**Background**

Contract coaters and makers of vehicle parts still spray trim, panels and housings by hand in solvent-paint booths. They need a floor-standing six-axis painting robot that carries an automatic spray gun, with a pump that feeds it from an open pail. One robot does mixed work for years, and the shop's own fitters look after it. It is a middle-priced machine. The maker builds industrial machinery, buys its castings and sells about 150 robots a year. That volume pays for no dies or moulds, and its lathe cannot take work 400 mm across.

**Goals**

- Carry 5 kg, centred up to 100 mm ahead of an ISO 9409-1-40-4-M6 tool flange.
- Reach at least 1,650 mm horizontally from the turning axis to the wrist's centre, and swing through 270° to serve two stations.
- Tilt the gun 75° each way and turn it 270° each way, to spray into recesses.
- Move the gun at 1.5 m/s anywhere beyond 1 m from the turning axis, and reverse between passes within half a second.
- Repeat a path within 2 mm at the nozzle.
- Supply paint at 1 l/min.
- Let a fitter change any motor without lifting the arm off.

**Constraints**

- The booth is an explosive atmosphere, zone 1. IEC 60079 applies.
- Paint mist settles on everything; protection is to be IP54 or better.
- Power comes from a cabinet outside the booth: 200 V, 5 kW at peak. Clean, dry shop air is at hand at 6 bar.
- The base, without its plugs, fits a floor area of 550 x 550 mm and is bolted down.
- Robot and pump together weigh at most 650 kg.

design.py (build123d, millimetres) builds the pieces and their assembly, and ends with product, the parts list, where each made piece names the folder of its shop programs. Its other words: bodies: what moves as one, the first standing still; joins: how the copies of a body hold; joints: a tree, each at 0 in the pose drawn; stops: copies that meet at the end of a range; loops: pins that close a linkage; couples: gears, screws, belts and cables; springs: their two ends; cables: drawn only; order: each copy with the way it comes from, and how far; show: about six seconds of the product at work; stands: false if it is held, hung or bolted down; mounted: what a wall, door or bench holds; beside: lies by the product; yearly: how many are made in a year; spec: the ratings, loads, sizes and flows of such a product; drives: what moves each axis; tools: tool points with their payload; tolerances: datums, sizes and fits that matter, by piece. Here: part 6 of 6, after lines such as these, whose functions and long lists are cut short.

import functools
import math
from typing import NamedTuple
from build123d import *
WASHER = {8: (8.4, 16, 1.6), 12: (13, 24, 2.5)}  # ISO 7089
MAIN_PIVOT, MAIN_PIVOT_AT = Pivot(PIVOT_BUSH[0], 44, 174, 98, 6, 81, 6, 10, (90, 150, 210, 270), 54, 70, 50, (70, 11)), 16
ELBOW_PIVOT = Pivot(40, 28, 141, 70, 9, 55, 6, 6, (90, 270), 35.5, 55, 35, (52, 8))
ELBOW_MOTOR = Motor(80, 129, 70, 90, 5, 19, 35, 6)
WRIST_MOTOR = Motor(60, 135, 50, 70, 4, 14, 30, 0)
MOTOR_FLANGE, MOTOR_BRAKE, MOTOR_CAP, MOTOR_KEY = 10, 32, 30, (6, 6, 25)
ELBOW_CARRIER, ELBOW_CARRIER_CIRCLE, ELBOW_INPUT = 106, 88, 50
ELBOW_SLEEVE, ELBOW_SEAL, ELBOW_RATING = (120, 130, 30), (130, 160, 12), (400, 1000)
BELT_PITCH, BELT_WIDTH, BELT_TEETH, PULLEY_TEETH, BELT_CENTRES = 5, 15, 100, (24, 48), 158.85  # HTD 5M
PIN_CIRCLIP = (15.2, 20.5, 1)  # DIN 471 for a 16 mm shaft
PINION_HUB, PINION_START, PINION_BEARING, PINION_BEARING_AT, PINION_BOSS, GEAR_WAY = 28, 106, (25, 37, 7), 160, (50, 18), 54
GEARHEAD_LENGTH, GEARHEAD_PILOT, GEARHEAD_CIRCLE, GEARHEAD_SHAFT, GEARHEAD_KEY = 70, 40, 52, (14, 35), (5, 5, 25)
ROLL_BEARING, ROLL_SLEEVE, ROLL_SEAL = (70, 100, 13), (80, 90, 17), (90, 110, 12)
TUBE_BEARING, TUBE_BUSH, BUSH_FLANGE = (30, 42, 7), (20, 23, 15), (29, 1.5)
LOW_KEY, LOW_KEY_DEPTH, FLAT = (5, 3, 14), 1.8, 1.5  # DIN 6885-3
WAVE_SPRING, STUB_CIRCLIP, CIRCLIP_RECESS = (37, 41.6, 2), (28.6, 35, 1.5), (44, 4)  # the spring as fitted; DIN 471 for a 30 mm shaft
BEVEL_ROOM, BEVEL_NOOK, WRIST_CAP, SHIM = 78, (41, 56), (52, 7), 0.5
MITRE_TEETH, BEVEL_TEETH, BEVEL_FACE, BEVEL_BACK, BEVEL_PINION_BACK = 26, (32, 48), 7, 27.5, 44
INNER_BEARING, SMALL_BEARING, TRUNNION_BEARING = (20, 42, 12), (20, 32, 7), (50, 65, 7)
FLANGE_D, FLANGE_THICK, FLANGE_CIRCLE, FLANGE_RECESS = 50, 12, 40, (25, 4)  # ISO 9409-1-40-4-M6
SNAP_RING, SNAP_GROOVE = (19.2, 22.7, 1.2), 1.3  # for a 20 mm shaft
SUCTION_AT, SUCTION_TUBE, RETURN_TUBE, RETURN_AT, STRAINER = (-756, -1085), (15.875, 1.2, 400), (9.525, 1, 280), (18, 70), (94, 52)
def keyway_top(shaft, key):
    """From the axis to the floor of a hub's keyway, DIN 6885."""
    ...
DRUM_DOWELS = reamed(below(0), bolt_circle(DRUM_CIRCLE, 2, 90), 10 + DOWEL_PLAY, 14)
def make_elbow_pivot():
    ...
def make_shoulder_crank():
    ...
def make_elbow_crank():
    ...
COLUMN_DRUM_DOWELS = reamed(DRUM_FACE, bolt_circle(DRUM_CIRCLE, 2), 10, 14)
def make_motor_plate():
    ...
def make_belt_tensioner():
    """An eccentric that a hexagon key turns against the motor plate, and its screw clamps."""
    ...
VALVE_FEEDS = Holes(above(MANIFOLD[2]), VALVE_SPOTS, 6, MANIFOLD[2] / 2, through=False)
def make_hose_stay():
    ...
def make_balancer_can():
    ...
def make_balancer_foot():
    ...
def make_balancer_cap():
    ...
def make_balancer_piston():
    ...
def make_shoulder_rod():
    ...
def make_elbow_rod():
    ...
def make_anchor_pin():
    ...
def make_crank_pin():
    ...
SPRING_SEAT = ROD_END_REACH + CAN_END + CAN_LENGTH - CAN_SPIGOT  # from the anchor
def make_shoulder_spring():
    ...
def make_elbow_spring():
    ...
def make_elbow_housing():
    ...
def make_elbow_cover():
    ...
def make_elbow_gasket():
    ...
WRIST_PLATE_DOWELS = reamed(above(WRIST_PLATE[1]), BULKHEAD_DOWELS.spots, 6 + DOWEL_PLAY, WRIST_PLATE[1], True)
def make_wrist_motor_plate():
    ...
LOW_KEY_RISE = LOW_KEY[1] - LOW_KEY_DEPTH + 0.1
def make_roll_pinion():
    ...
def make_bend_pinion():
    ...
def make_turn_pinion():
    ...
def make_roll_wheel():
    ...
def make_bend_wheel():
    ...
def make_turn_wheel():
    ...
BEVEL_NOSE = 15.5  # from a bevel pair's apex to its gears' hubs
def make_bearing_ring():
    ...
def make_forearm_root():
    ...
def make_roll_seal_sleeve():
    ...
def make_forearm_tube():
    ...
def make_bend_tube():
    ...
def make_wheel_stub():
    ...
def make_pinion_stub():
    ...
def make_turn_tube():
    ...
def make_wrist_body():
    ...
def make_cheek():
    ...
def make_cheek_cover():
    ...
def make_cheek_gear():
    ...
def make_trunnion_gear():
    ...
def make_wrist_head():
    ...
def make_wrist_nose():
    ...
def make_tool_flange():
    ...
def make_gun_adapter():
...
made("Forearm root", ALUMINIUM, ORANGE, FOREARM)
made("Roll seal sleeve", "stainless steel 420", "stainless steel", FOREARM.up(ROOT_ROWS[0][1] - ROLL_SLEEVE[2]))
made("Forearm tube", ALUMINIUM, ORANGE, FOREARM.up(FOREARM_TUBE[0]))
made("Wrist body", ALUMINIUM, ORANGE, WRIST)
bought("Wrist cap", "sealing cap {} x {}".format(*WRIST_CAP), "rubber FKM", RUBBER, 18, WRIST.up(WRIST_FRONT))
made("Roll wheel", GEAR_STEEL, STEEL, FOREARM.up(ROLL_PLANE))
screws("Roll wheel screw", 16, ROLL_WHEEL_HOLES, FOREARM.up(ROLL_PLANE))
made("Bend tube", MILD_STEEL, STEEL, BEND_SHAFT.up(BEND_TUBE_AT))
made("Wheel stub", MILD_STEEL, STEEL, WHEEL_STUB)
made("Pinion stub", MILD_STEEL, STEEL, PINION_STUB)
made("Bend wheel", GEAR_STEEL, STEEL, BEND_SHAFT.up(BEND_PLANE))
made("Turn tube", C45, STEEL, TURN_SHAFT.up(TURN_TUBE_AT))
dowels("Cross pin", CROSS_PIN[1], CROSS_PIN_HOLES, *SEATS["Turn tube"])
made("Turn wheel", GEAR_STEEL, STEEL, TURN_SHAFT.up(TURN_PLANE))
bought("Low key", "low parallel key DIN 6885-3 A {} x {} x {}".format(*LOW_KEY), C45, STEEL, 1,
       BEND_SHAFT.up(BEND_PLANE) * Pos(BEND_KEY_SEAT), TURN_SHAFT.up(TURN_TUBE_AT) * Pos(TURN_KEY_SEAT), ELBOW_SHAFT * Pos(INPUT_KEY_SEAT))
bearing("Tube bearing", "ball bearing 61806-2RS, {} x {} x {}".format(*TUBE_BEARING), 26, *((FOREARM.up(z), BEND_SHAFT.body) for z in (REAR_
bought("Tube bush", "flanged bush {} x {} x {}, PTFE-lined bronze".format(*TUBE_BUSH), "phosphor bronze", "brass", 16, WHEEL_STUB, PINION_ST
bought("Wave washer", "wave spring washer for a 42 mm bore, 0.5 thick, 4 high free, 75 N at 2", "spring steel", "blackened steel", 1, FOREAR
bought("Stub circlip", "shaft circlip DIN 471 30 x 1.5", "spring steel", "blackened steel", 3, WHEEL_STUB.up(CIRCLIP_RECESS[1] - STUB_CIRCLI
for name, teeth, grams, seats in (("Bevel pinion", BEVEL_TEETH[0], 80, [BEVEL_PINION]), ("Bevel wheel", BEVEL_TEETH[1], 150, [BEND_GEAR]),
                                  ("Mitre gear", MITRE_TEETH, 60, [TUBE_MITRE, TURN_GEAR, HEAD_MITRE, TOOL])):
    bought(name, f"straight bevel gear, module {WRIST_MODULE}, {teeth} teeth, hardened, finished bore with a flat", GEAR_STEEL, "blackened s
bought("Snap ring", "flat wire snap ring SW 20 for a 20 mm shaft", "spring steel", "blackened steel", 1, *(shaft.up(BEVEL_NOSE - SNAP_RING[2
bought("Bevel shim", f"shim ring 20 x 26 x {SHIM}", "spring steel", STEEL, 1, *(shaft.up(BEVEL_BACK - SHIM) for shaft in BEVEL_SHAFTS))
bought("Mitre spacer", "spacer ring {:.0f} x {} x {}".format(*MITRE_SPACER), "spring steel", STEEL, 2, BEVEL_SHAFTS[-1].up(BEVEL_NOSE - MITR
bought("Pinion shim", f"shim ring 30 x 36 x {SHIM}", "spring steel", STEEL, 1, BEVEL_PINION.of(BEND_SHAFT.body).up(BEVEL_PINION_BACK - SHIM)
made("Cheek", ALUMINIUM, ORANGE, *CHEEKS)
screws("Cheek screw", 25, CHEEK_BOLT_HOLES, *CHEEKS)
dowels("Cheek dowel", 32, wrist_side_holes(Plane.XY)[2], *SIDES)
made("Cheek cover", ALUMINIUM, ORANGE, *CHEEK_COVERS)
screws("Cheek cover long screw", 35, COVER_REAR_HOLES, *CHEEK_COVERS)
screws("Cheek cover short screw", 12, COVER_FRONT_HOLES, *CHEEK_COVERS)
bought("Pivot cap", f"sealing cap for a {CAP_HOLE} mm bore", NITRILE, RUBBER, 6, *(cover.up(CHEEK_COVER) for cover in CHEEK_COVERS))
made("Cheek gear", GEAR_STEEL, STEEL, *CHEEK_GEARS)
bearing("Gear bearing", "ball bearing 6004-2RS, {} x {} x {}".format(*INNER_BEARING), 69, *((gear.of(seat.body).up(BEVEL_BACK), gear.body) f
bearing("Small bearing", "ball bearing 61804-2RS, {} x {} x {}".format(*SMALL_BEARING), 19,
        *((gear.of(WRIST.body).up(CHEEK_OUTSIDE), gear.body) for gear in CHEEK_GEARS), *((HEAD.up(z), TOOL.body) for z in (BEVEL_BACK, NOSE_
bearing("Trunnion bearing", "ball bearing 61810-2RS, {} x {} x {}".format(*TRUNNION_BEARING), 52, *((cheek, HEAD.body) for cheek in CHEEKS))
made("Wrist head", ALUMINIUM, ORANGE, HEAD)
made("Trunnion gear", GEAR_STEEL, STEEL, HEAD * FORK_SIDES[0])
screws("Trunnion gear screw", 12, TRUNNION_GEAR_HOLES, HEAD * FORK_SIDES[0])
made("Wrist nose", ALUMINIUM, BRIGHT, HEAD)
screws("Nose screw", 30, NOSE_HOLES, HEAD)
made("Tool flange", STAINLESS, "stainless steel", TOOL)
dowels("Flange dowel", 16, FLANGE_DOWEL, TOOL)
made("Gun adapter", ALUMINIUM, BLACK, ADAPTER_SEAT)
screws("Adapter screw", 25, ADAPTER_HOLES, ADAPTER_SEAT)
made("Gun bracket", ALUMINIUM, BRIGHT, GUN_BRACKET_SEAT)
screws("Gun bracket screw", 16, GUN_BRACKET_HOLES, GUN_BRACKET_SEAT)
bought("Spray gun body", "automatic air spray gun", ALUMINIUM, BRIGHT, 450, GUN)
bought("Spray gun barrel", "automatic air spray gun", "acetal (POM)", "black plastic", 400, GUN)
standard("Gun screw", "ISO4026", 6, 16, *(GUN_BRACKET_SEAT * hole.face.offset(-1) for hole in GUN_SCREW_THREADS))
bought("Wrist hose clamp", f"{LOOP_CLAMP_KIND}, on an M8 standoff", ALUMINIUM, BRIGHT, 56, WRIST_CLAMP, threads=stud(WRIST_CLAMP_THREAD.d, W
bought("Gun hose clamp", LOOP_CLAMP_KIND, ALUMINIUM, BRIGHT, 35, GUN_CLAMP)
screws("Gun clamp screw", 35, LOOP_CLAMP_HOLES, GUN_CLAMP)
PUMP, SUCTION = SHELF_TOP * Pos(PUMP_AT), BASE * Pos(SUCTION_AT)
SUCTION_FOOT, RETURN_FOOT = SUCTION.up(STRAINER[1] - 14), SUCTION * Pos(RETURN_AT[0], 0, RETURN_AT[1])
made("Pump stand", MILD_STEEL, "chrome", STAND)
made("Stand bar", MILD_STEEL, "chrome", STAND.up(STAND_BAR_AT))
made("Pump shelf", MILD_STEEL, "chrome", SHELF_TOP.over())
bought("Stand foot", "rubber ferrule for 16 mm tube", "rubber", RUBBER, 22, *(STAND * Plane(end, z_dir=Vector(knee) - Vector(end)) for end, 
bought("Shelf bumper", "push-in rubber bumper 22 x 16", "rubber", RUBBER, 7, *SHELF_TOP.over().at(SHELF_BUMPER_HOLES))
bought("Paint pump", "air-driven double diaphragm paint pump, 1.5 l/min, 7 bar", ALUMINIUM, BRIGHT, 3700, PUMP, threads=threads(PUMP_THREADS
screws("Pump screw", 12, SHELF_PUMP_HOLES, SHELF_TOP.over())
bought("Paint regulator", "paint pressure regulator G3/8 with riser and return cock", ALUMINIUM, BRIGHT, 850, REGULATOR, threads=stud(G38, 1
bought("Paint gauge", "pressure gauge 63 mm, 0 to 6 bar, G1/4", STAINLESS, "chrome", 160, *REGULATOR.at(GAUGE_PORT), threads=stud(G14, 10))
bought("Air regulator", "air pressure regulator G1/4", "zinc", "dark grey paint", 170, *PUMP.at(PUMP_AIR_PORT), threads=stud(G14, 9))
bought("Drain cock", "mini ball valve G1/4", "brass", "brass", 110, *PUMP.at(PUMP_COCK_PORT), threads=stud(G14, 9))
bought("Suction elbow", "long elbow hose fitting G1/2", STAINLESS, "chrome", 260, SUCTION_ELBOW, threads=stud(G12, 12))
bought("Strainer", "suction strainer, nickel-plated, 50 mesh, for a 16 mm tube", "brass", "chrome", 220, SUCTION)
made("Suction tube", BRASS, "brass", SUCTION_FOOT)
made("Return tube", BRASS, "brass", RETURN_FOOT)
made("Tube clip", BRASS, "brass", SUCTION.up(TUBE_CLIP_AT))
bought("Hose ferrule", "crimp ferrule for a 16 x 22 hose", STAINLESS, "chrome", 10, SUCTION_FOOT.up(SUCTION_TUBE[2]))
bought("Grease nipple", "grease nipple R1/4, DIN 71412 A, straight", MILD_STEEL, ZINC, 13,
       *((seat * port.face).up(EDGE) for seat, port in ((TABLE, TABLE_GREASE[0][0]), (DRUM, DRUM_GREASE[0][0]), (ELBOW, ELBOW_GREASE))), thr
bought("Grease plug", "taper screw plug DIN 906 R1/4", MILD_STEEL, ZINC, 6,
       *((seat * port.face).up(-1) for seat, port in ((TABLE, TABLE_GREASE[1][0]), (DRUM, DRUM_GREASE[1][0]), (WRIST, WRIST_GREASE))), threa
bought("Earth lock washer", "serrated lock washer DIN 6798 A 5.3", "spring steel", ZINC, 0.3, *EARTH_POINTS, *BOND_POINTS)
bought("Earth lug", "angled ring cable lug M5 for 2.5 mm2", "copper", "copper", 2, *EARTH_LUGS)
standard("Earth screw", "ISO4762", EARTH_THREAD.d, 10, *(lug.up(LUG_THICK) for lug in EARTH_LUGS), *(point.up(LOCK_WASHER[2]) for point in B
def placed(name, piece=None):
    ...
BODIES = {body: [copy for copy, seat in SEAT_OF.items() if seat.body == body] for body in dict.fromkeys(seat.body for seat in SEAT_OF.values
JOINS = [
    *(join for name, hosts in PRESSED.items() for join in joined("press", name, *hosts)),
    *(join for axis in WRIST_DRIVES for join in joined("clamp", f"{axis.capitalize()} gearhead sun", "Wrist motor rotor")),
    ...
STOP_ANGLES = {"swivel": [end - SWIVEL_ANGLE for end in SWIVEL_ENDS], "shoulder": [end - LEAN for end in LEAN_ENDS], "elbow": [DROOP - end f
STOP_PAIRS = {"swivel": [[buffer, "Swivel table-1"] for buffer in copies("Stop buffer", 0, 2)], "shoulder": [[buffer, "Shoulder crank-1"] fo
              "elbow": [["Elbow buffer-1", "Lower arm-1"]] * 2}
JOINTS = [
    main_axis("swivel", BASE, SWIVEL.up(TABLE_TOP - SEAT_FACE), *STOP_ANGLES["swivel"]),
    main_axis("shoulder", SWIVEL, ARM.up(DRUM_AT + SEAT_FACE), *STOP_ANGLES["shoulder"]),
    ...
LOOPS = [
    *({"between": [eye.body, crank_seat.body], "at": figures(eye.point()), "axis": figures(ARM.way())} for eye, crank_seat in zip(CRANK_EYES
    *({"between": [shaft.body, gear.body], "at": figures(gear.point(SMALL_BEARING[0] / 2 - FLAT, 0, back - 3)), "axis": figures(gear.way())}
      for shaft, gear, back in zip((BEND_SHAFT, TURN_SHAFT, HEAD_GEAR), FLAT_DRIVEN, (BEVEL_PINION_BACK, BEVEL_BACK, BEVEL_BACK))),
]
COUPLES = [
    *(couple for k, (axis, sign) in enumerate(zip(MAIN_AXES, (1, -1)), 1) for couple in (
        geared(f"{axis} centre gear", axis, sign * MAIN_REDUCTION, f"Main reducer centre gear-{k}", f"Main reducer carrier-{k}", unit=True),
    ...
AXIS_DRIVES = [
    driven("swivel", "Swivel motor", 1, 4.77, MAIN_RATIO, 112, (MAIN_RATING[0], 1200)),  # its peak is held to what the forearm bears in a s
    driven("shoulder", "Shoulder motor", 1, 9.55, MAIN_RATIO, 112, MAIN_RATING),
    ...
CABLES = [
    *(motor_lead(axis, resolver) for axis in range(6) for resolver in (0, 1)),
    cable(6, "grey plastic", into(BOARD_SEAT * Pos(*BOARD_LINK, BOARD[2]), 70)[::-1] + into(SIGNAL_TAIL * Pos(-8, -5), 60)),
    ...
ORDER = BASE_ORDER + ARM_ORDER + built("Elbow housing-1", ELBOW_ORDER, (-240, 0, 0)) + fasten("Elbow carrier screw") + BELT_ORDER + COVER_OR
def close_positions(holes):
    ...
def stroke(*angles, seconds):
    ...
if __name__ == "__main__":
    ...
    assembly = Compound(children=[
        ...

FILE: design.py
        *placed("Hose guide", make_hose_guide()),  # Hose guide
        *placed("Tie post", make_tie_post()),  # Tie post
        *placed("Cable tie", make_cable_tie()),  # Cable tie
        *placed("Stop buffer", make_stop_buffer()),  # Stop buffer
        *placed("Stop screw"),  # Stop screw
        *placed("Hose stay", make_hose_stay()),  # Hose stay
        *placed("Stay nut", make_thin_nut()),  # Stay nut
        *placed("Hose clamp", make_hose_clamp()),  # Hose clamp
        *placed("Elbow reducer case", make_elbow_reducer_case()),  # Elbow reducer case
        *placed("Elbow reducer carrier", make_elbow_reducer_carrier()),  # Elbow reducer carrier
        *placed("Elbow reducer input", make_elbow_reducer_input()),  # Elbow reducer input
        *placed("Elbow case screw"),  # Elbow case screw
        *placed("Elbow carrier screw"),  # Elbow carrier screw
        *placed("Elbow seal", make_seal(*ELBOW_SEAL)),  # Elbow seal
        *placed("Elbow seal sleeve", make_elbow_seal_sleeve()),  # Elbow seal sleeve
        *placed("Elbow buffer", make_elbow_buffer()),  # Elbow buffer
        *placed("Elbow pivot", make_elbow_pivot()),  # Elbow pivot
        *placed("Elbow cable bush", make_cable_bush(ELBOW_PIVOT)),  # Elbow cable bush
        *placed("Elbow pivot dowel"),  # Elbow pivot dowel
        *placed("Elbow pivot screw"),  # Elbow pivot screw
        *placed("Motor plate", make_motor_plate()),  # Motor plate
        *placed("Belt tensioner", make_belt_tensioner()),  # Belt tensioner
        *placed("Motor plate washer", make_washer(WASHER[8])),  # Motor plate washer
        *placed("Motor plate screw"),  # Motor plate screw
        *placed("Elbow motor housing", make_motor_housing(ELBOW_MOTOR)),  # Elbow motor housing
        *placed("Elbow motor stator", make_motor_stator(ELBOW_MOTOR)),  # Elbow motor stator
        *placed("Elbow motor rotor", make_motor_rotor(ELBOW_MOTOR)),  # Elbow motor rotor
        *placed("Elbow motor brake", make_motor_brake(ELBOW_MOTOR)),  # Elbow motor brake
        *placed("Elbow motor resolver", make_motor_resolver(ELBOW_MOTOR)),  # Elbow motor resolver
        *placed("Elbow flange screw"),  # Elbow flange screw
        *placed("Motor key", make_key(*MOTOR_KEY)),  # Motor key
        *placed("Motor pulley", make_pulley(PULLEY_TEETH[0], ELBOW_MOTOR.shaft, ELBOW_MOTOR.key, keyway_top(ELBOW_MOTOR.shaft, ELBOW_MOTOR.key))),  # Motor pulley
        *placed("Motor pulley screw"),  # Motor pulley screw
        *placed("Reducer pulley", make_pulley(PULLEY_TEETH[1], ELBOW_INPUT, LOW_KEY[0], ELBOW_INPUT / 2 + LOW_KEY_RISE)),  # Reducer pulley
        *placed("Reducer pulley screw"),  # Reducer pulley screw
        *placed("Belt", make_belt()),  # Belt
        *placed("Shoulder crank", make_shoulder_crank()),  # Shoulder crank
        *placed("Shoulder crank nut", make_ring_nut(MAIN_PIVOT)),  # Shoulder crank nut
        *placed("Shoulder rod", make_shoulder_rod()),  # Shoulder rod
        *placed("Shoulder spring", make_shoulder_spring()),  # Shoulder spring
        *placed("Elbow crank", make_elbow_crank()),  # Elbow crank
        *placed("Elbow crank nut", make_ring_nut(ELBOW_PIVOT)),  # Elbow crank nut
        *placed("Elbow rod", make_elbow_rod()),  # Elbow rod
        *placed("Elbow spring", make_elbow_spring()),  # Elbow spring
        *placed("Balancer can", make_balancer_can()),  # Balancer can
        *placed("Balancer foot", make_balancer_foot()),  # Balancer foot
        *placed("Balancer cap", make_balancer_cap()),  # Balancer cap
        *placed("Balancer piston", make_balancer_piston()),  # Balancer piston
        *placed("Rod end eye", make_rod_end()),  # Rod end eye
        *placed("Rod end ball", make_rod_end_ball()),  # Rod end ball
        *placed("Anchor pin", make_anchor_pin()),  # Anchor pin
        *placed("Crank pin", make_crank_pin()),  # Crank pin
        *placed("Pin circlip", make_snap_ring(PIN_CIRCLIP)),  # Pin circlip
        *placed("Elbow housing", make_elbow_housing()),  # Elbow housing
        *placed("Elbow cover", make_elbow_cover()),  # Elbow cover
        *placed("Elbow gasket", make_elbow_gasket()),  # Elbow gasket
        *placed("Elbow cover screw"),  # Elbow cover screw
        *placed("Wrist motor plate", make_wrist_motor_plate()),  # Wrist motor plate
        *placed("Wrist plate screw"),  # Wrist plate screw
        *placed("Wrist plate dowel"),  # Wrist plate dowel
        *placed("Wrist motor housing", make_motor_housing(WRIST_MOTOR)),  # Wrist motor housing
        *placed("Wrist motor stator", make_motor_stator(WRIST_MOTOR)),  # Wrist motor stator
        *placed("Wrist motor rotor", make_motor_rotor(WRIST_MOTOR)),  # Wrist motor rotor
        *placed("Wrist motor brake", make_motor_brake(WRIST_MOTOR)),  # Wrist motor brake
        *placed("Wrist motor resolver", make_motor_resolver(WRIST_MOTOR)),  # Wrist motor resolver
        *placed("Wrist flange screw"),  # Wrist flange screw
        *placed("Roll gearhead case", make_gearhead_case()),  # Roll gearhead case
        *placed("Roll gearhead sun", make_gearhead_sun()),  # Roll gearhead sun
        *placed("Roll gearhead output", make_gearhead_output()),  # Roll gearhead output
        *placed("Bend gearhead case", make_gearhead_case()),  # Bend gearhead case
        *placed("Bend gearhead sun", make_gearhead_sun()),  # Bend gearhead sun
        *placed("Bend gearhead output", make_gearhead_output()),  # Bend gearhead output
        *placed("Turn gearhead case", make_gearhead_case()),  # Turn gearhead case
        *placed("Turn gearhead sun", make_gearhead_sun()),  # Turn gearhead sun
        *placed("Turn gearhead output", make_gearhead_output()),  # Turn gearhead output
        *placed("Coupling screw"),  # Coupling screw
        *placed("Gearhead screw"),  # Gearhead screw
        *placed("Gearhead key", make_key(*GEARHEAD_KEY)),  # Gearhead key
        *placed("Roll pinion", make_roll_pinion()),  # Roll pinion
        *placed("Bend pinion", make_bend_pinion()),  # Bend pinion
        *placed("Turn pinion", make_turn_pinion()),  # Turn pinion
        *placed("Pinion bearing outer ring", make_ring(PINION_BEARING, outer=True)),  # Pinion bearing outer ring
        *placed("Pinion bearing inner ring", make_ring(PINION_BEARING, outer=False)),  # Pinion bearing inner ring
        *placed("Roll bearing outer ring", make_ring(ROLL_BEARING, outer=True, rollers=True)),  # Roll bearing outer ring
        *placed("Roll bearing inner ring", make_ring(ROLL_BEARING, outer=False, rollers=True)),  # Roll bearing inner ring
        *placed("Bearing ring", make_bearing_ring()),  # Bearing ring
        *placed("Ring screw"),  # Ring screw
        *placed("Roll seal", make_seal(*ROLL_SEAL)),  # Roll seal
        *placed("Forearm root", make_forearm_root()),  # Forearm root
        *placed("Roll seal sleeve", make_roll_seal_sleeve()),  # Roll seal sleeve
        *placed("Forearm tube", make_forearm_tube()),  # Forearm tube
        *placed("Wrist body", make_wrist_body()),  # Wrist body
        *placed("Wrist cap", make_wrist_cap()),  # Wrist cap
        *placed("Roll wheel", make_roll_wheel()),  # Roll wheel
        *placed("Roll wheel screw"),  # Roll wheel screw
        *placed("Bend tube", make_bend_tube()),  # Bend tube
        *placed("Wheel stub", make_wheel_stub()),  # Wheel stub
        *placed("Pinion stub", make_pinion_stub()),  # Pinion stub
        *placed("Bend wheel", make_bend_wheel()),  # Bend wheel
        *placed("Turn tube", make_turn_tube()),  # Turn tube
        *placed("Cross pin"),  # Cross pin
        *placed("Turn wheel", make_turn_wheel()),  # Turn wheel
        *placed("Low key", make_key(*LOW_KEY)),  # Low key
        *placed("Tube bearing outer ring", make_ring(TUBE_BEARING, outer=True)),  # Tube bearing outer ring
        *placed("Tube bearing inner ring", make_ring(TUBE_BEARING, outer=False)),  # Tube bearing inner ring
        *placed("Tube bush", make_tube_bush()),  # Tube bush
        *placed("Wave washer", make_wave_spring()),  # Wave washer
        *placed("Stub circlip", make_snap_ring(STUB_CIRCLIP)),  # Stub circlip
        *placed("Bevel pinion", make_bevel_gear(*BEVEL_TEETH, TUBE_BEARING[0], BEVEL_PINION_BACK - SHIM)),  # Bevel pinion
        *placed("Bevel wheel", make_bevel_gear(*BEVEL_TEETH[::-1], SMALL_BEARING[0], BEVEL_BACK - SHIM, BEVEL_NOSE)),  # Bevel wheel
        *placed("Mitre gear", make_bevel_gear(MITRE_TEETH, MITRE_TEETH, SMALL_BEARING[0], BEVEL_BACK - SHIM)),  # Mitre gear
        *placed("Snap ring", make_snap_ring(SNAP_RING)),  # Snap ring
        *placed("Bevel shim", make_shim(SMALL_BEARING[0])),  # Bevel shim
        *placed("Mitre spacer", make_mitre_spacer()),  # Mitre spacer
        *placed("Pinion shim", make_shim(TUBE_BEARING[0])),  # Pinion shim
        *placed("Cheek", make_cheek()),  # Cheek
        *placed("Cheek screw"),  # Cheek screw
        *placed("Cheek dowel"),  # Cheek dowel
        *placed("Cheek cover", make_cheek_cover()),  # Cheek cover
        *placed("Cheek cover long screw"),  # Cheek cover long screw
        *placed("Cheek cover short screw"),  # Cheek cover short screw
        *placed("Pivot cap", make_pivot_cap()),  # Pivot cap
        *placed("Cheek gear", make_cheek_gear()),  # Cheek gear
        *placed("Gear bearing outer ring", make_ring(INNER_BEARING, outer=True)),  # Gear bearing outer ring
        *placed("Gear bearing inner ring", make_ring(INNER_BEARING, outer=False)),  # Gear bearing inner ring
        *placed("Small bearing outer ring", make_ring(SMALL_BEARING, outer=True)),  # Small bearing outer ring
        *placed("Small bearing inner ring", make_ring(SMALL_BEARING, outer=False)),  # Small bearing inner ring
        *placed("Trunnion bearing outer ring", make_ring(TRUNNION_BEARING, outer=True)),  # Trunnion bearing outer ring
        *placed("Trunnion bearing inner ring", make_ring(TRUNNION_BEARING, outer=False)),  # Trunnion bearing inner ring
        *placed("Wrist head", make_wrist_head()),  # Wrist head
        *placed("Trunnion gear", make_trunnion_gear()),  # Trunnion gear
        *placed("Trunnion gear screw"),  # Trunnion gear screw
        *placed("Wrist nose", make_wrist_nose()),  # Wrist nose
        *placed("Nose screw"),  # Nose screw
        *placed("Tool flange", make_tool_flange()),  # Tool flange
        *placed("Flange dowel"),  # Flange dowel
        *placed("Gun adapter", make_gun_adapter()),  # Gun adapter
        *placed("Adapter screw"),  # Adapter screw
        *placed("Gun bracket", make_gun_bracket()),  # Gun bracket
        *placed("Gun bracket screw"),  # Gun bracket screw
        *placed("Spray gun body", make_gun_body()),  # Spray gun body
        *placed("Spray gun barrel", make_gun_barrel()),  # Spray gun barrel
        *placed("Gun screw"),  # Gun screw
        *placed("Wrist hose clamp", make_wrist_hose_clamp()),  # Wrist hose clamp
        *placed("Gun hose clamp", make_gun_hose_clamp()),  # Gun hose clamp
        *placed("Gun clamp screw"),  # Gun clamp screw
        *placed("Pump stand", make_pump_stand()),  # Pump stand
        *placed("Stand bar", make_stand_bar()),  # Stand bar
        *placed("Pump shelf", make_pump_shelf()),  # Pump shelf
        *placed("Stand foot", make_stand_foot()),  # Stand foot
        *placed("Shelf bumper", make_bumper()),  # Shelf bumper
        *placed("Paint pump", make_pump()),  # Paint pump
        *placed("Pump screw"),  # Pump screw
        *placed("Paint regulator", make_paint_regulator()),  # Paint regulator
        *placed("Paint gauge", make_gauge()),  # Paint gauge
        *placed("Air regulator", make_air_regulator()),  # Air regulator
        *placed("Drain cock", make_pump_cock()),  # Drain cock
        *placed("Suction elbow", make_suction_elbow()),  # Suction elbow
        *placed("Strainer", make_strainer()),  # Strainer
        *placed("Suction tube", make_suction_tube()),  # Suction tube
        *placed("Return tube", make_return_tube()),  # Return tube
        *placed("Tube clip", make_tube_clip()),  # Tube clip
        *placed("Hose ferrule", make_hose_ferrule()),  # Hose ferrule
        *placed("Grease nipple", make_grease_nipple()),  # Grease nipple
        *placed("Grease plug", make_grease_plug()),  # Grease plug
    ])

product = {
    "name": "Six-axis painting robot with spray gun and paint pump",
    "yearly": 150,

    "pieces": PIECES,
    "bodies": BODIES,
    "joins": JOINS,
    "joints": JOINTS,
    "stops": [{"joint": joint, "at": angle, "between": pair} for joint, angles in STOP_ANGLES.items() for angle, pair in zip(angles, STOP_PAIRS[joint])],
    "loops": LOOPS,
    "couples": COUPLES,
    "springs": [{"copy": f"{axis.capitalize()} spring-1", "from": [piston.body, figures(piston.point())], "to": [can.body, figures(can.point(z=SPRING_SEAT))]} for axis, can, piston in zip(BALANCED, CANS, PISTONS)],
    "drives": AXIS_DRIVES,
    "tolerances": {"Shoulder drum": close_positions(DRUM_DOWELS), "Swivel housing": close_positions(COLUMN_DRUM_DOWELS), "Wrist motor plate": close_positions(WRIST_PLATE_DOWELS),
                   "together": [["Swivel table", "Cable tube"], ["Shoulder drum", "Main pivot"], ["Elbow housing", "Elbow pivot"]]},
    "tools": [{"on": "Tool flange-1", "at": figures(ADAPTER_SEAT.point()), "payload_kg": 5}],
    # The controller stands in a cabinet of its own, outside the booth; its stop button drops the contactor of all six servo drivers and the brake supply.
    # Power socket: three phases at 200 V from one driver for each motor (axis 1: 8 A, 16 A peak; axis 2: 10 A, 25 A peak, both on two contacts a phase;
    #   axis 3: 4 A, 12 A peak; axes 4 to 6: 2.4 A, 4 A peak), and 24 V, 3 A from the six brake outputs. One orange lead takes phases, earth and brake to each motor.
    # Earth: one wire each from that socket to the plinth and the connector plate; swivel housing, arm and elbow housing through their motors' earth cores; a wire from the arm to the gun.
    #   Plinth and pump each have a screw for the booth's bonding lead, and the paint hoses are conductive.
    # Signal socket, whose smaller shell takes no power plug: 12 V, 0.3 A and the RS-485 link for the measuring board, which excites and reads the six resolvers through the green leads;
    #   the loop of the six thermal protectors, on a fourth pair of those leads, which drops the drivers' contactor; 24 V, 0.5 A from four outputs for the air transducers
    #   and the trigger valve (grey lead up the arm, and on from valve to valve); the intrinsically safe inputs of the pressure switch and the relief valve's flow switch.
    # Purge: the hose from the purge union ends open in the elbow housing, so that the air sweeps back past every motor to the relief valve; the union's bleed flushes the plinth.
    #   The controller gives power only after the flow switch has timed the purge, and while the pressure switch finds the inside above the booth.
    # Gun air: union, air box, outer hose, cock, manifold, valves, unions in the arm's flank; trigger, fan and atomising air go on outside, and the third transducer pilots the flow regulator.
    # Paint stays outside the purged rooms: strainer, suction tube, pump, its regulator, delivery hose, flow regulator on the arm, stay, wrist loop, gun. Shop air for purge, gun and pump comes by the booth's own hoses.
    "cables": CABLES,
    "order": ORDER,  # leads and hoses are drawn in and plugged before the cable ties are closed and the covers go on
    "show": [stroke(25, -22, 26, 80, 16, -80, seconds=1), stroke(-25, -22, 26, -80, 16, 80, seconds=1.2), stroke(-25, -22, 8, -55, 20, 55, seconds=0.5), stroke(25, -22, 8, 55, 20, -55, seconds=1.2),
             stroke(25, -27, -4, 38, 32, -38, seconds=0.5), stroke(-25, -27, -4, -38, 32, 38, seconds=1.2), stroke(0, 0, 0, 0, 0, 0, seconds=1)],
    "stands": False,
    "mounted": ["Plinth-1"],
    "beside": ["Pump stand-1", "Strainer-1"],
    "spec": {
        "grams": 578000,  # robot 570 kg, pump set 8 kg
        "volts": 200, "watts": 5000,
        "ip": 54,
        "mates": [["Tool flange-1", f"PCD {FLANGE_CIRCLE}"]],
        "loads": [{"in": copy, "bar": 0.044} for copy in ("Plinth-1", "Lower arm-1")],  # the purge circuit trips at 4.4 kPa
        "flows": [{"of": "air", "bar": 6, "in": figures(MANIFOLD_ELBOW.point(z=-5)), "out": figures(VALVES[0].point(z=-1)), "bore": VALVE_FEEDS.d},
                  {"of": "paint", "in": figures(SUCTION.point(z=2)), "out": figures(SUCTION_FOOT.point(z=SUCTION_TUBE[2] - 2)), "bore": 12}],
    },
}
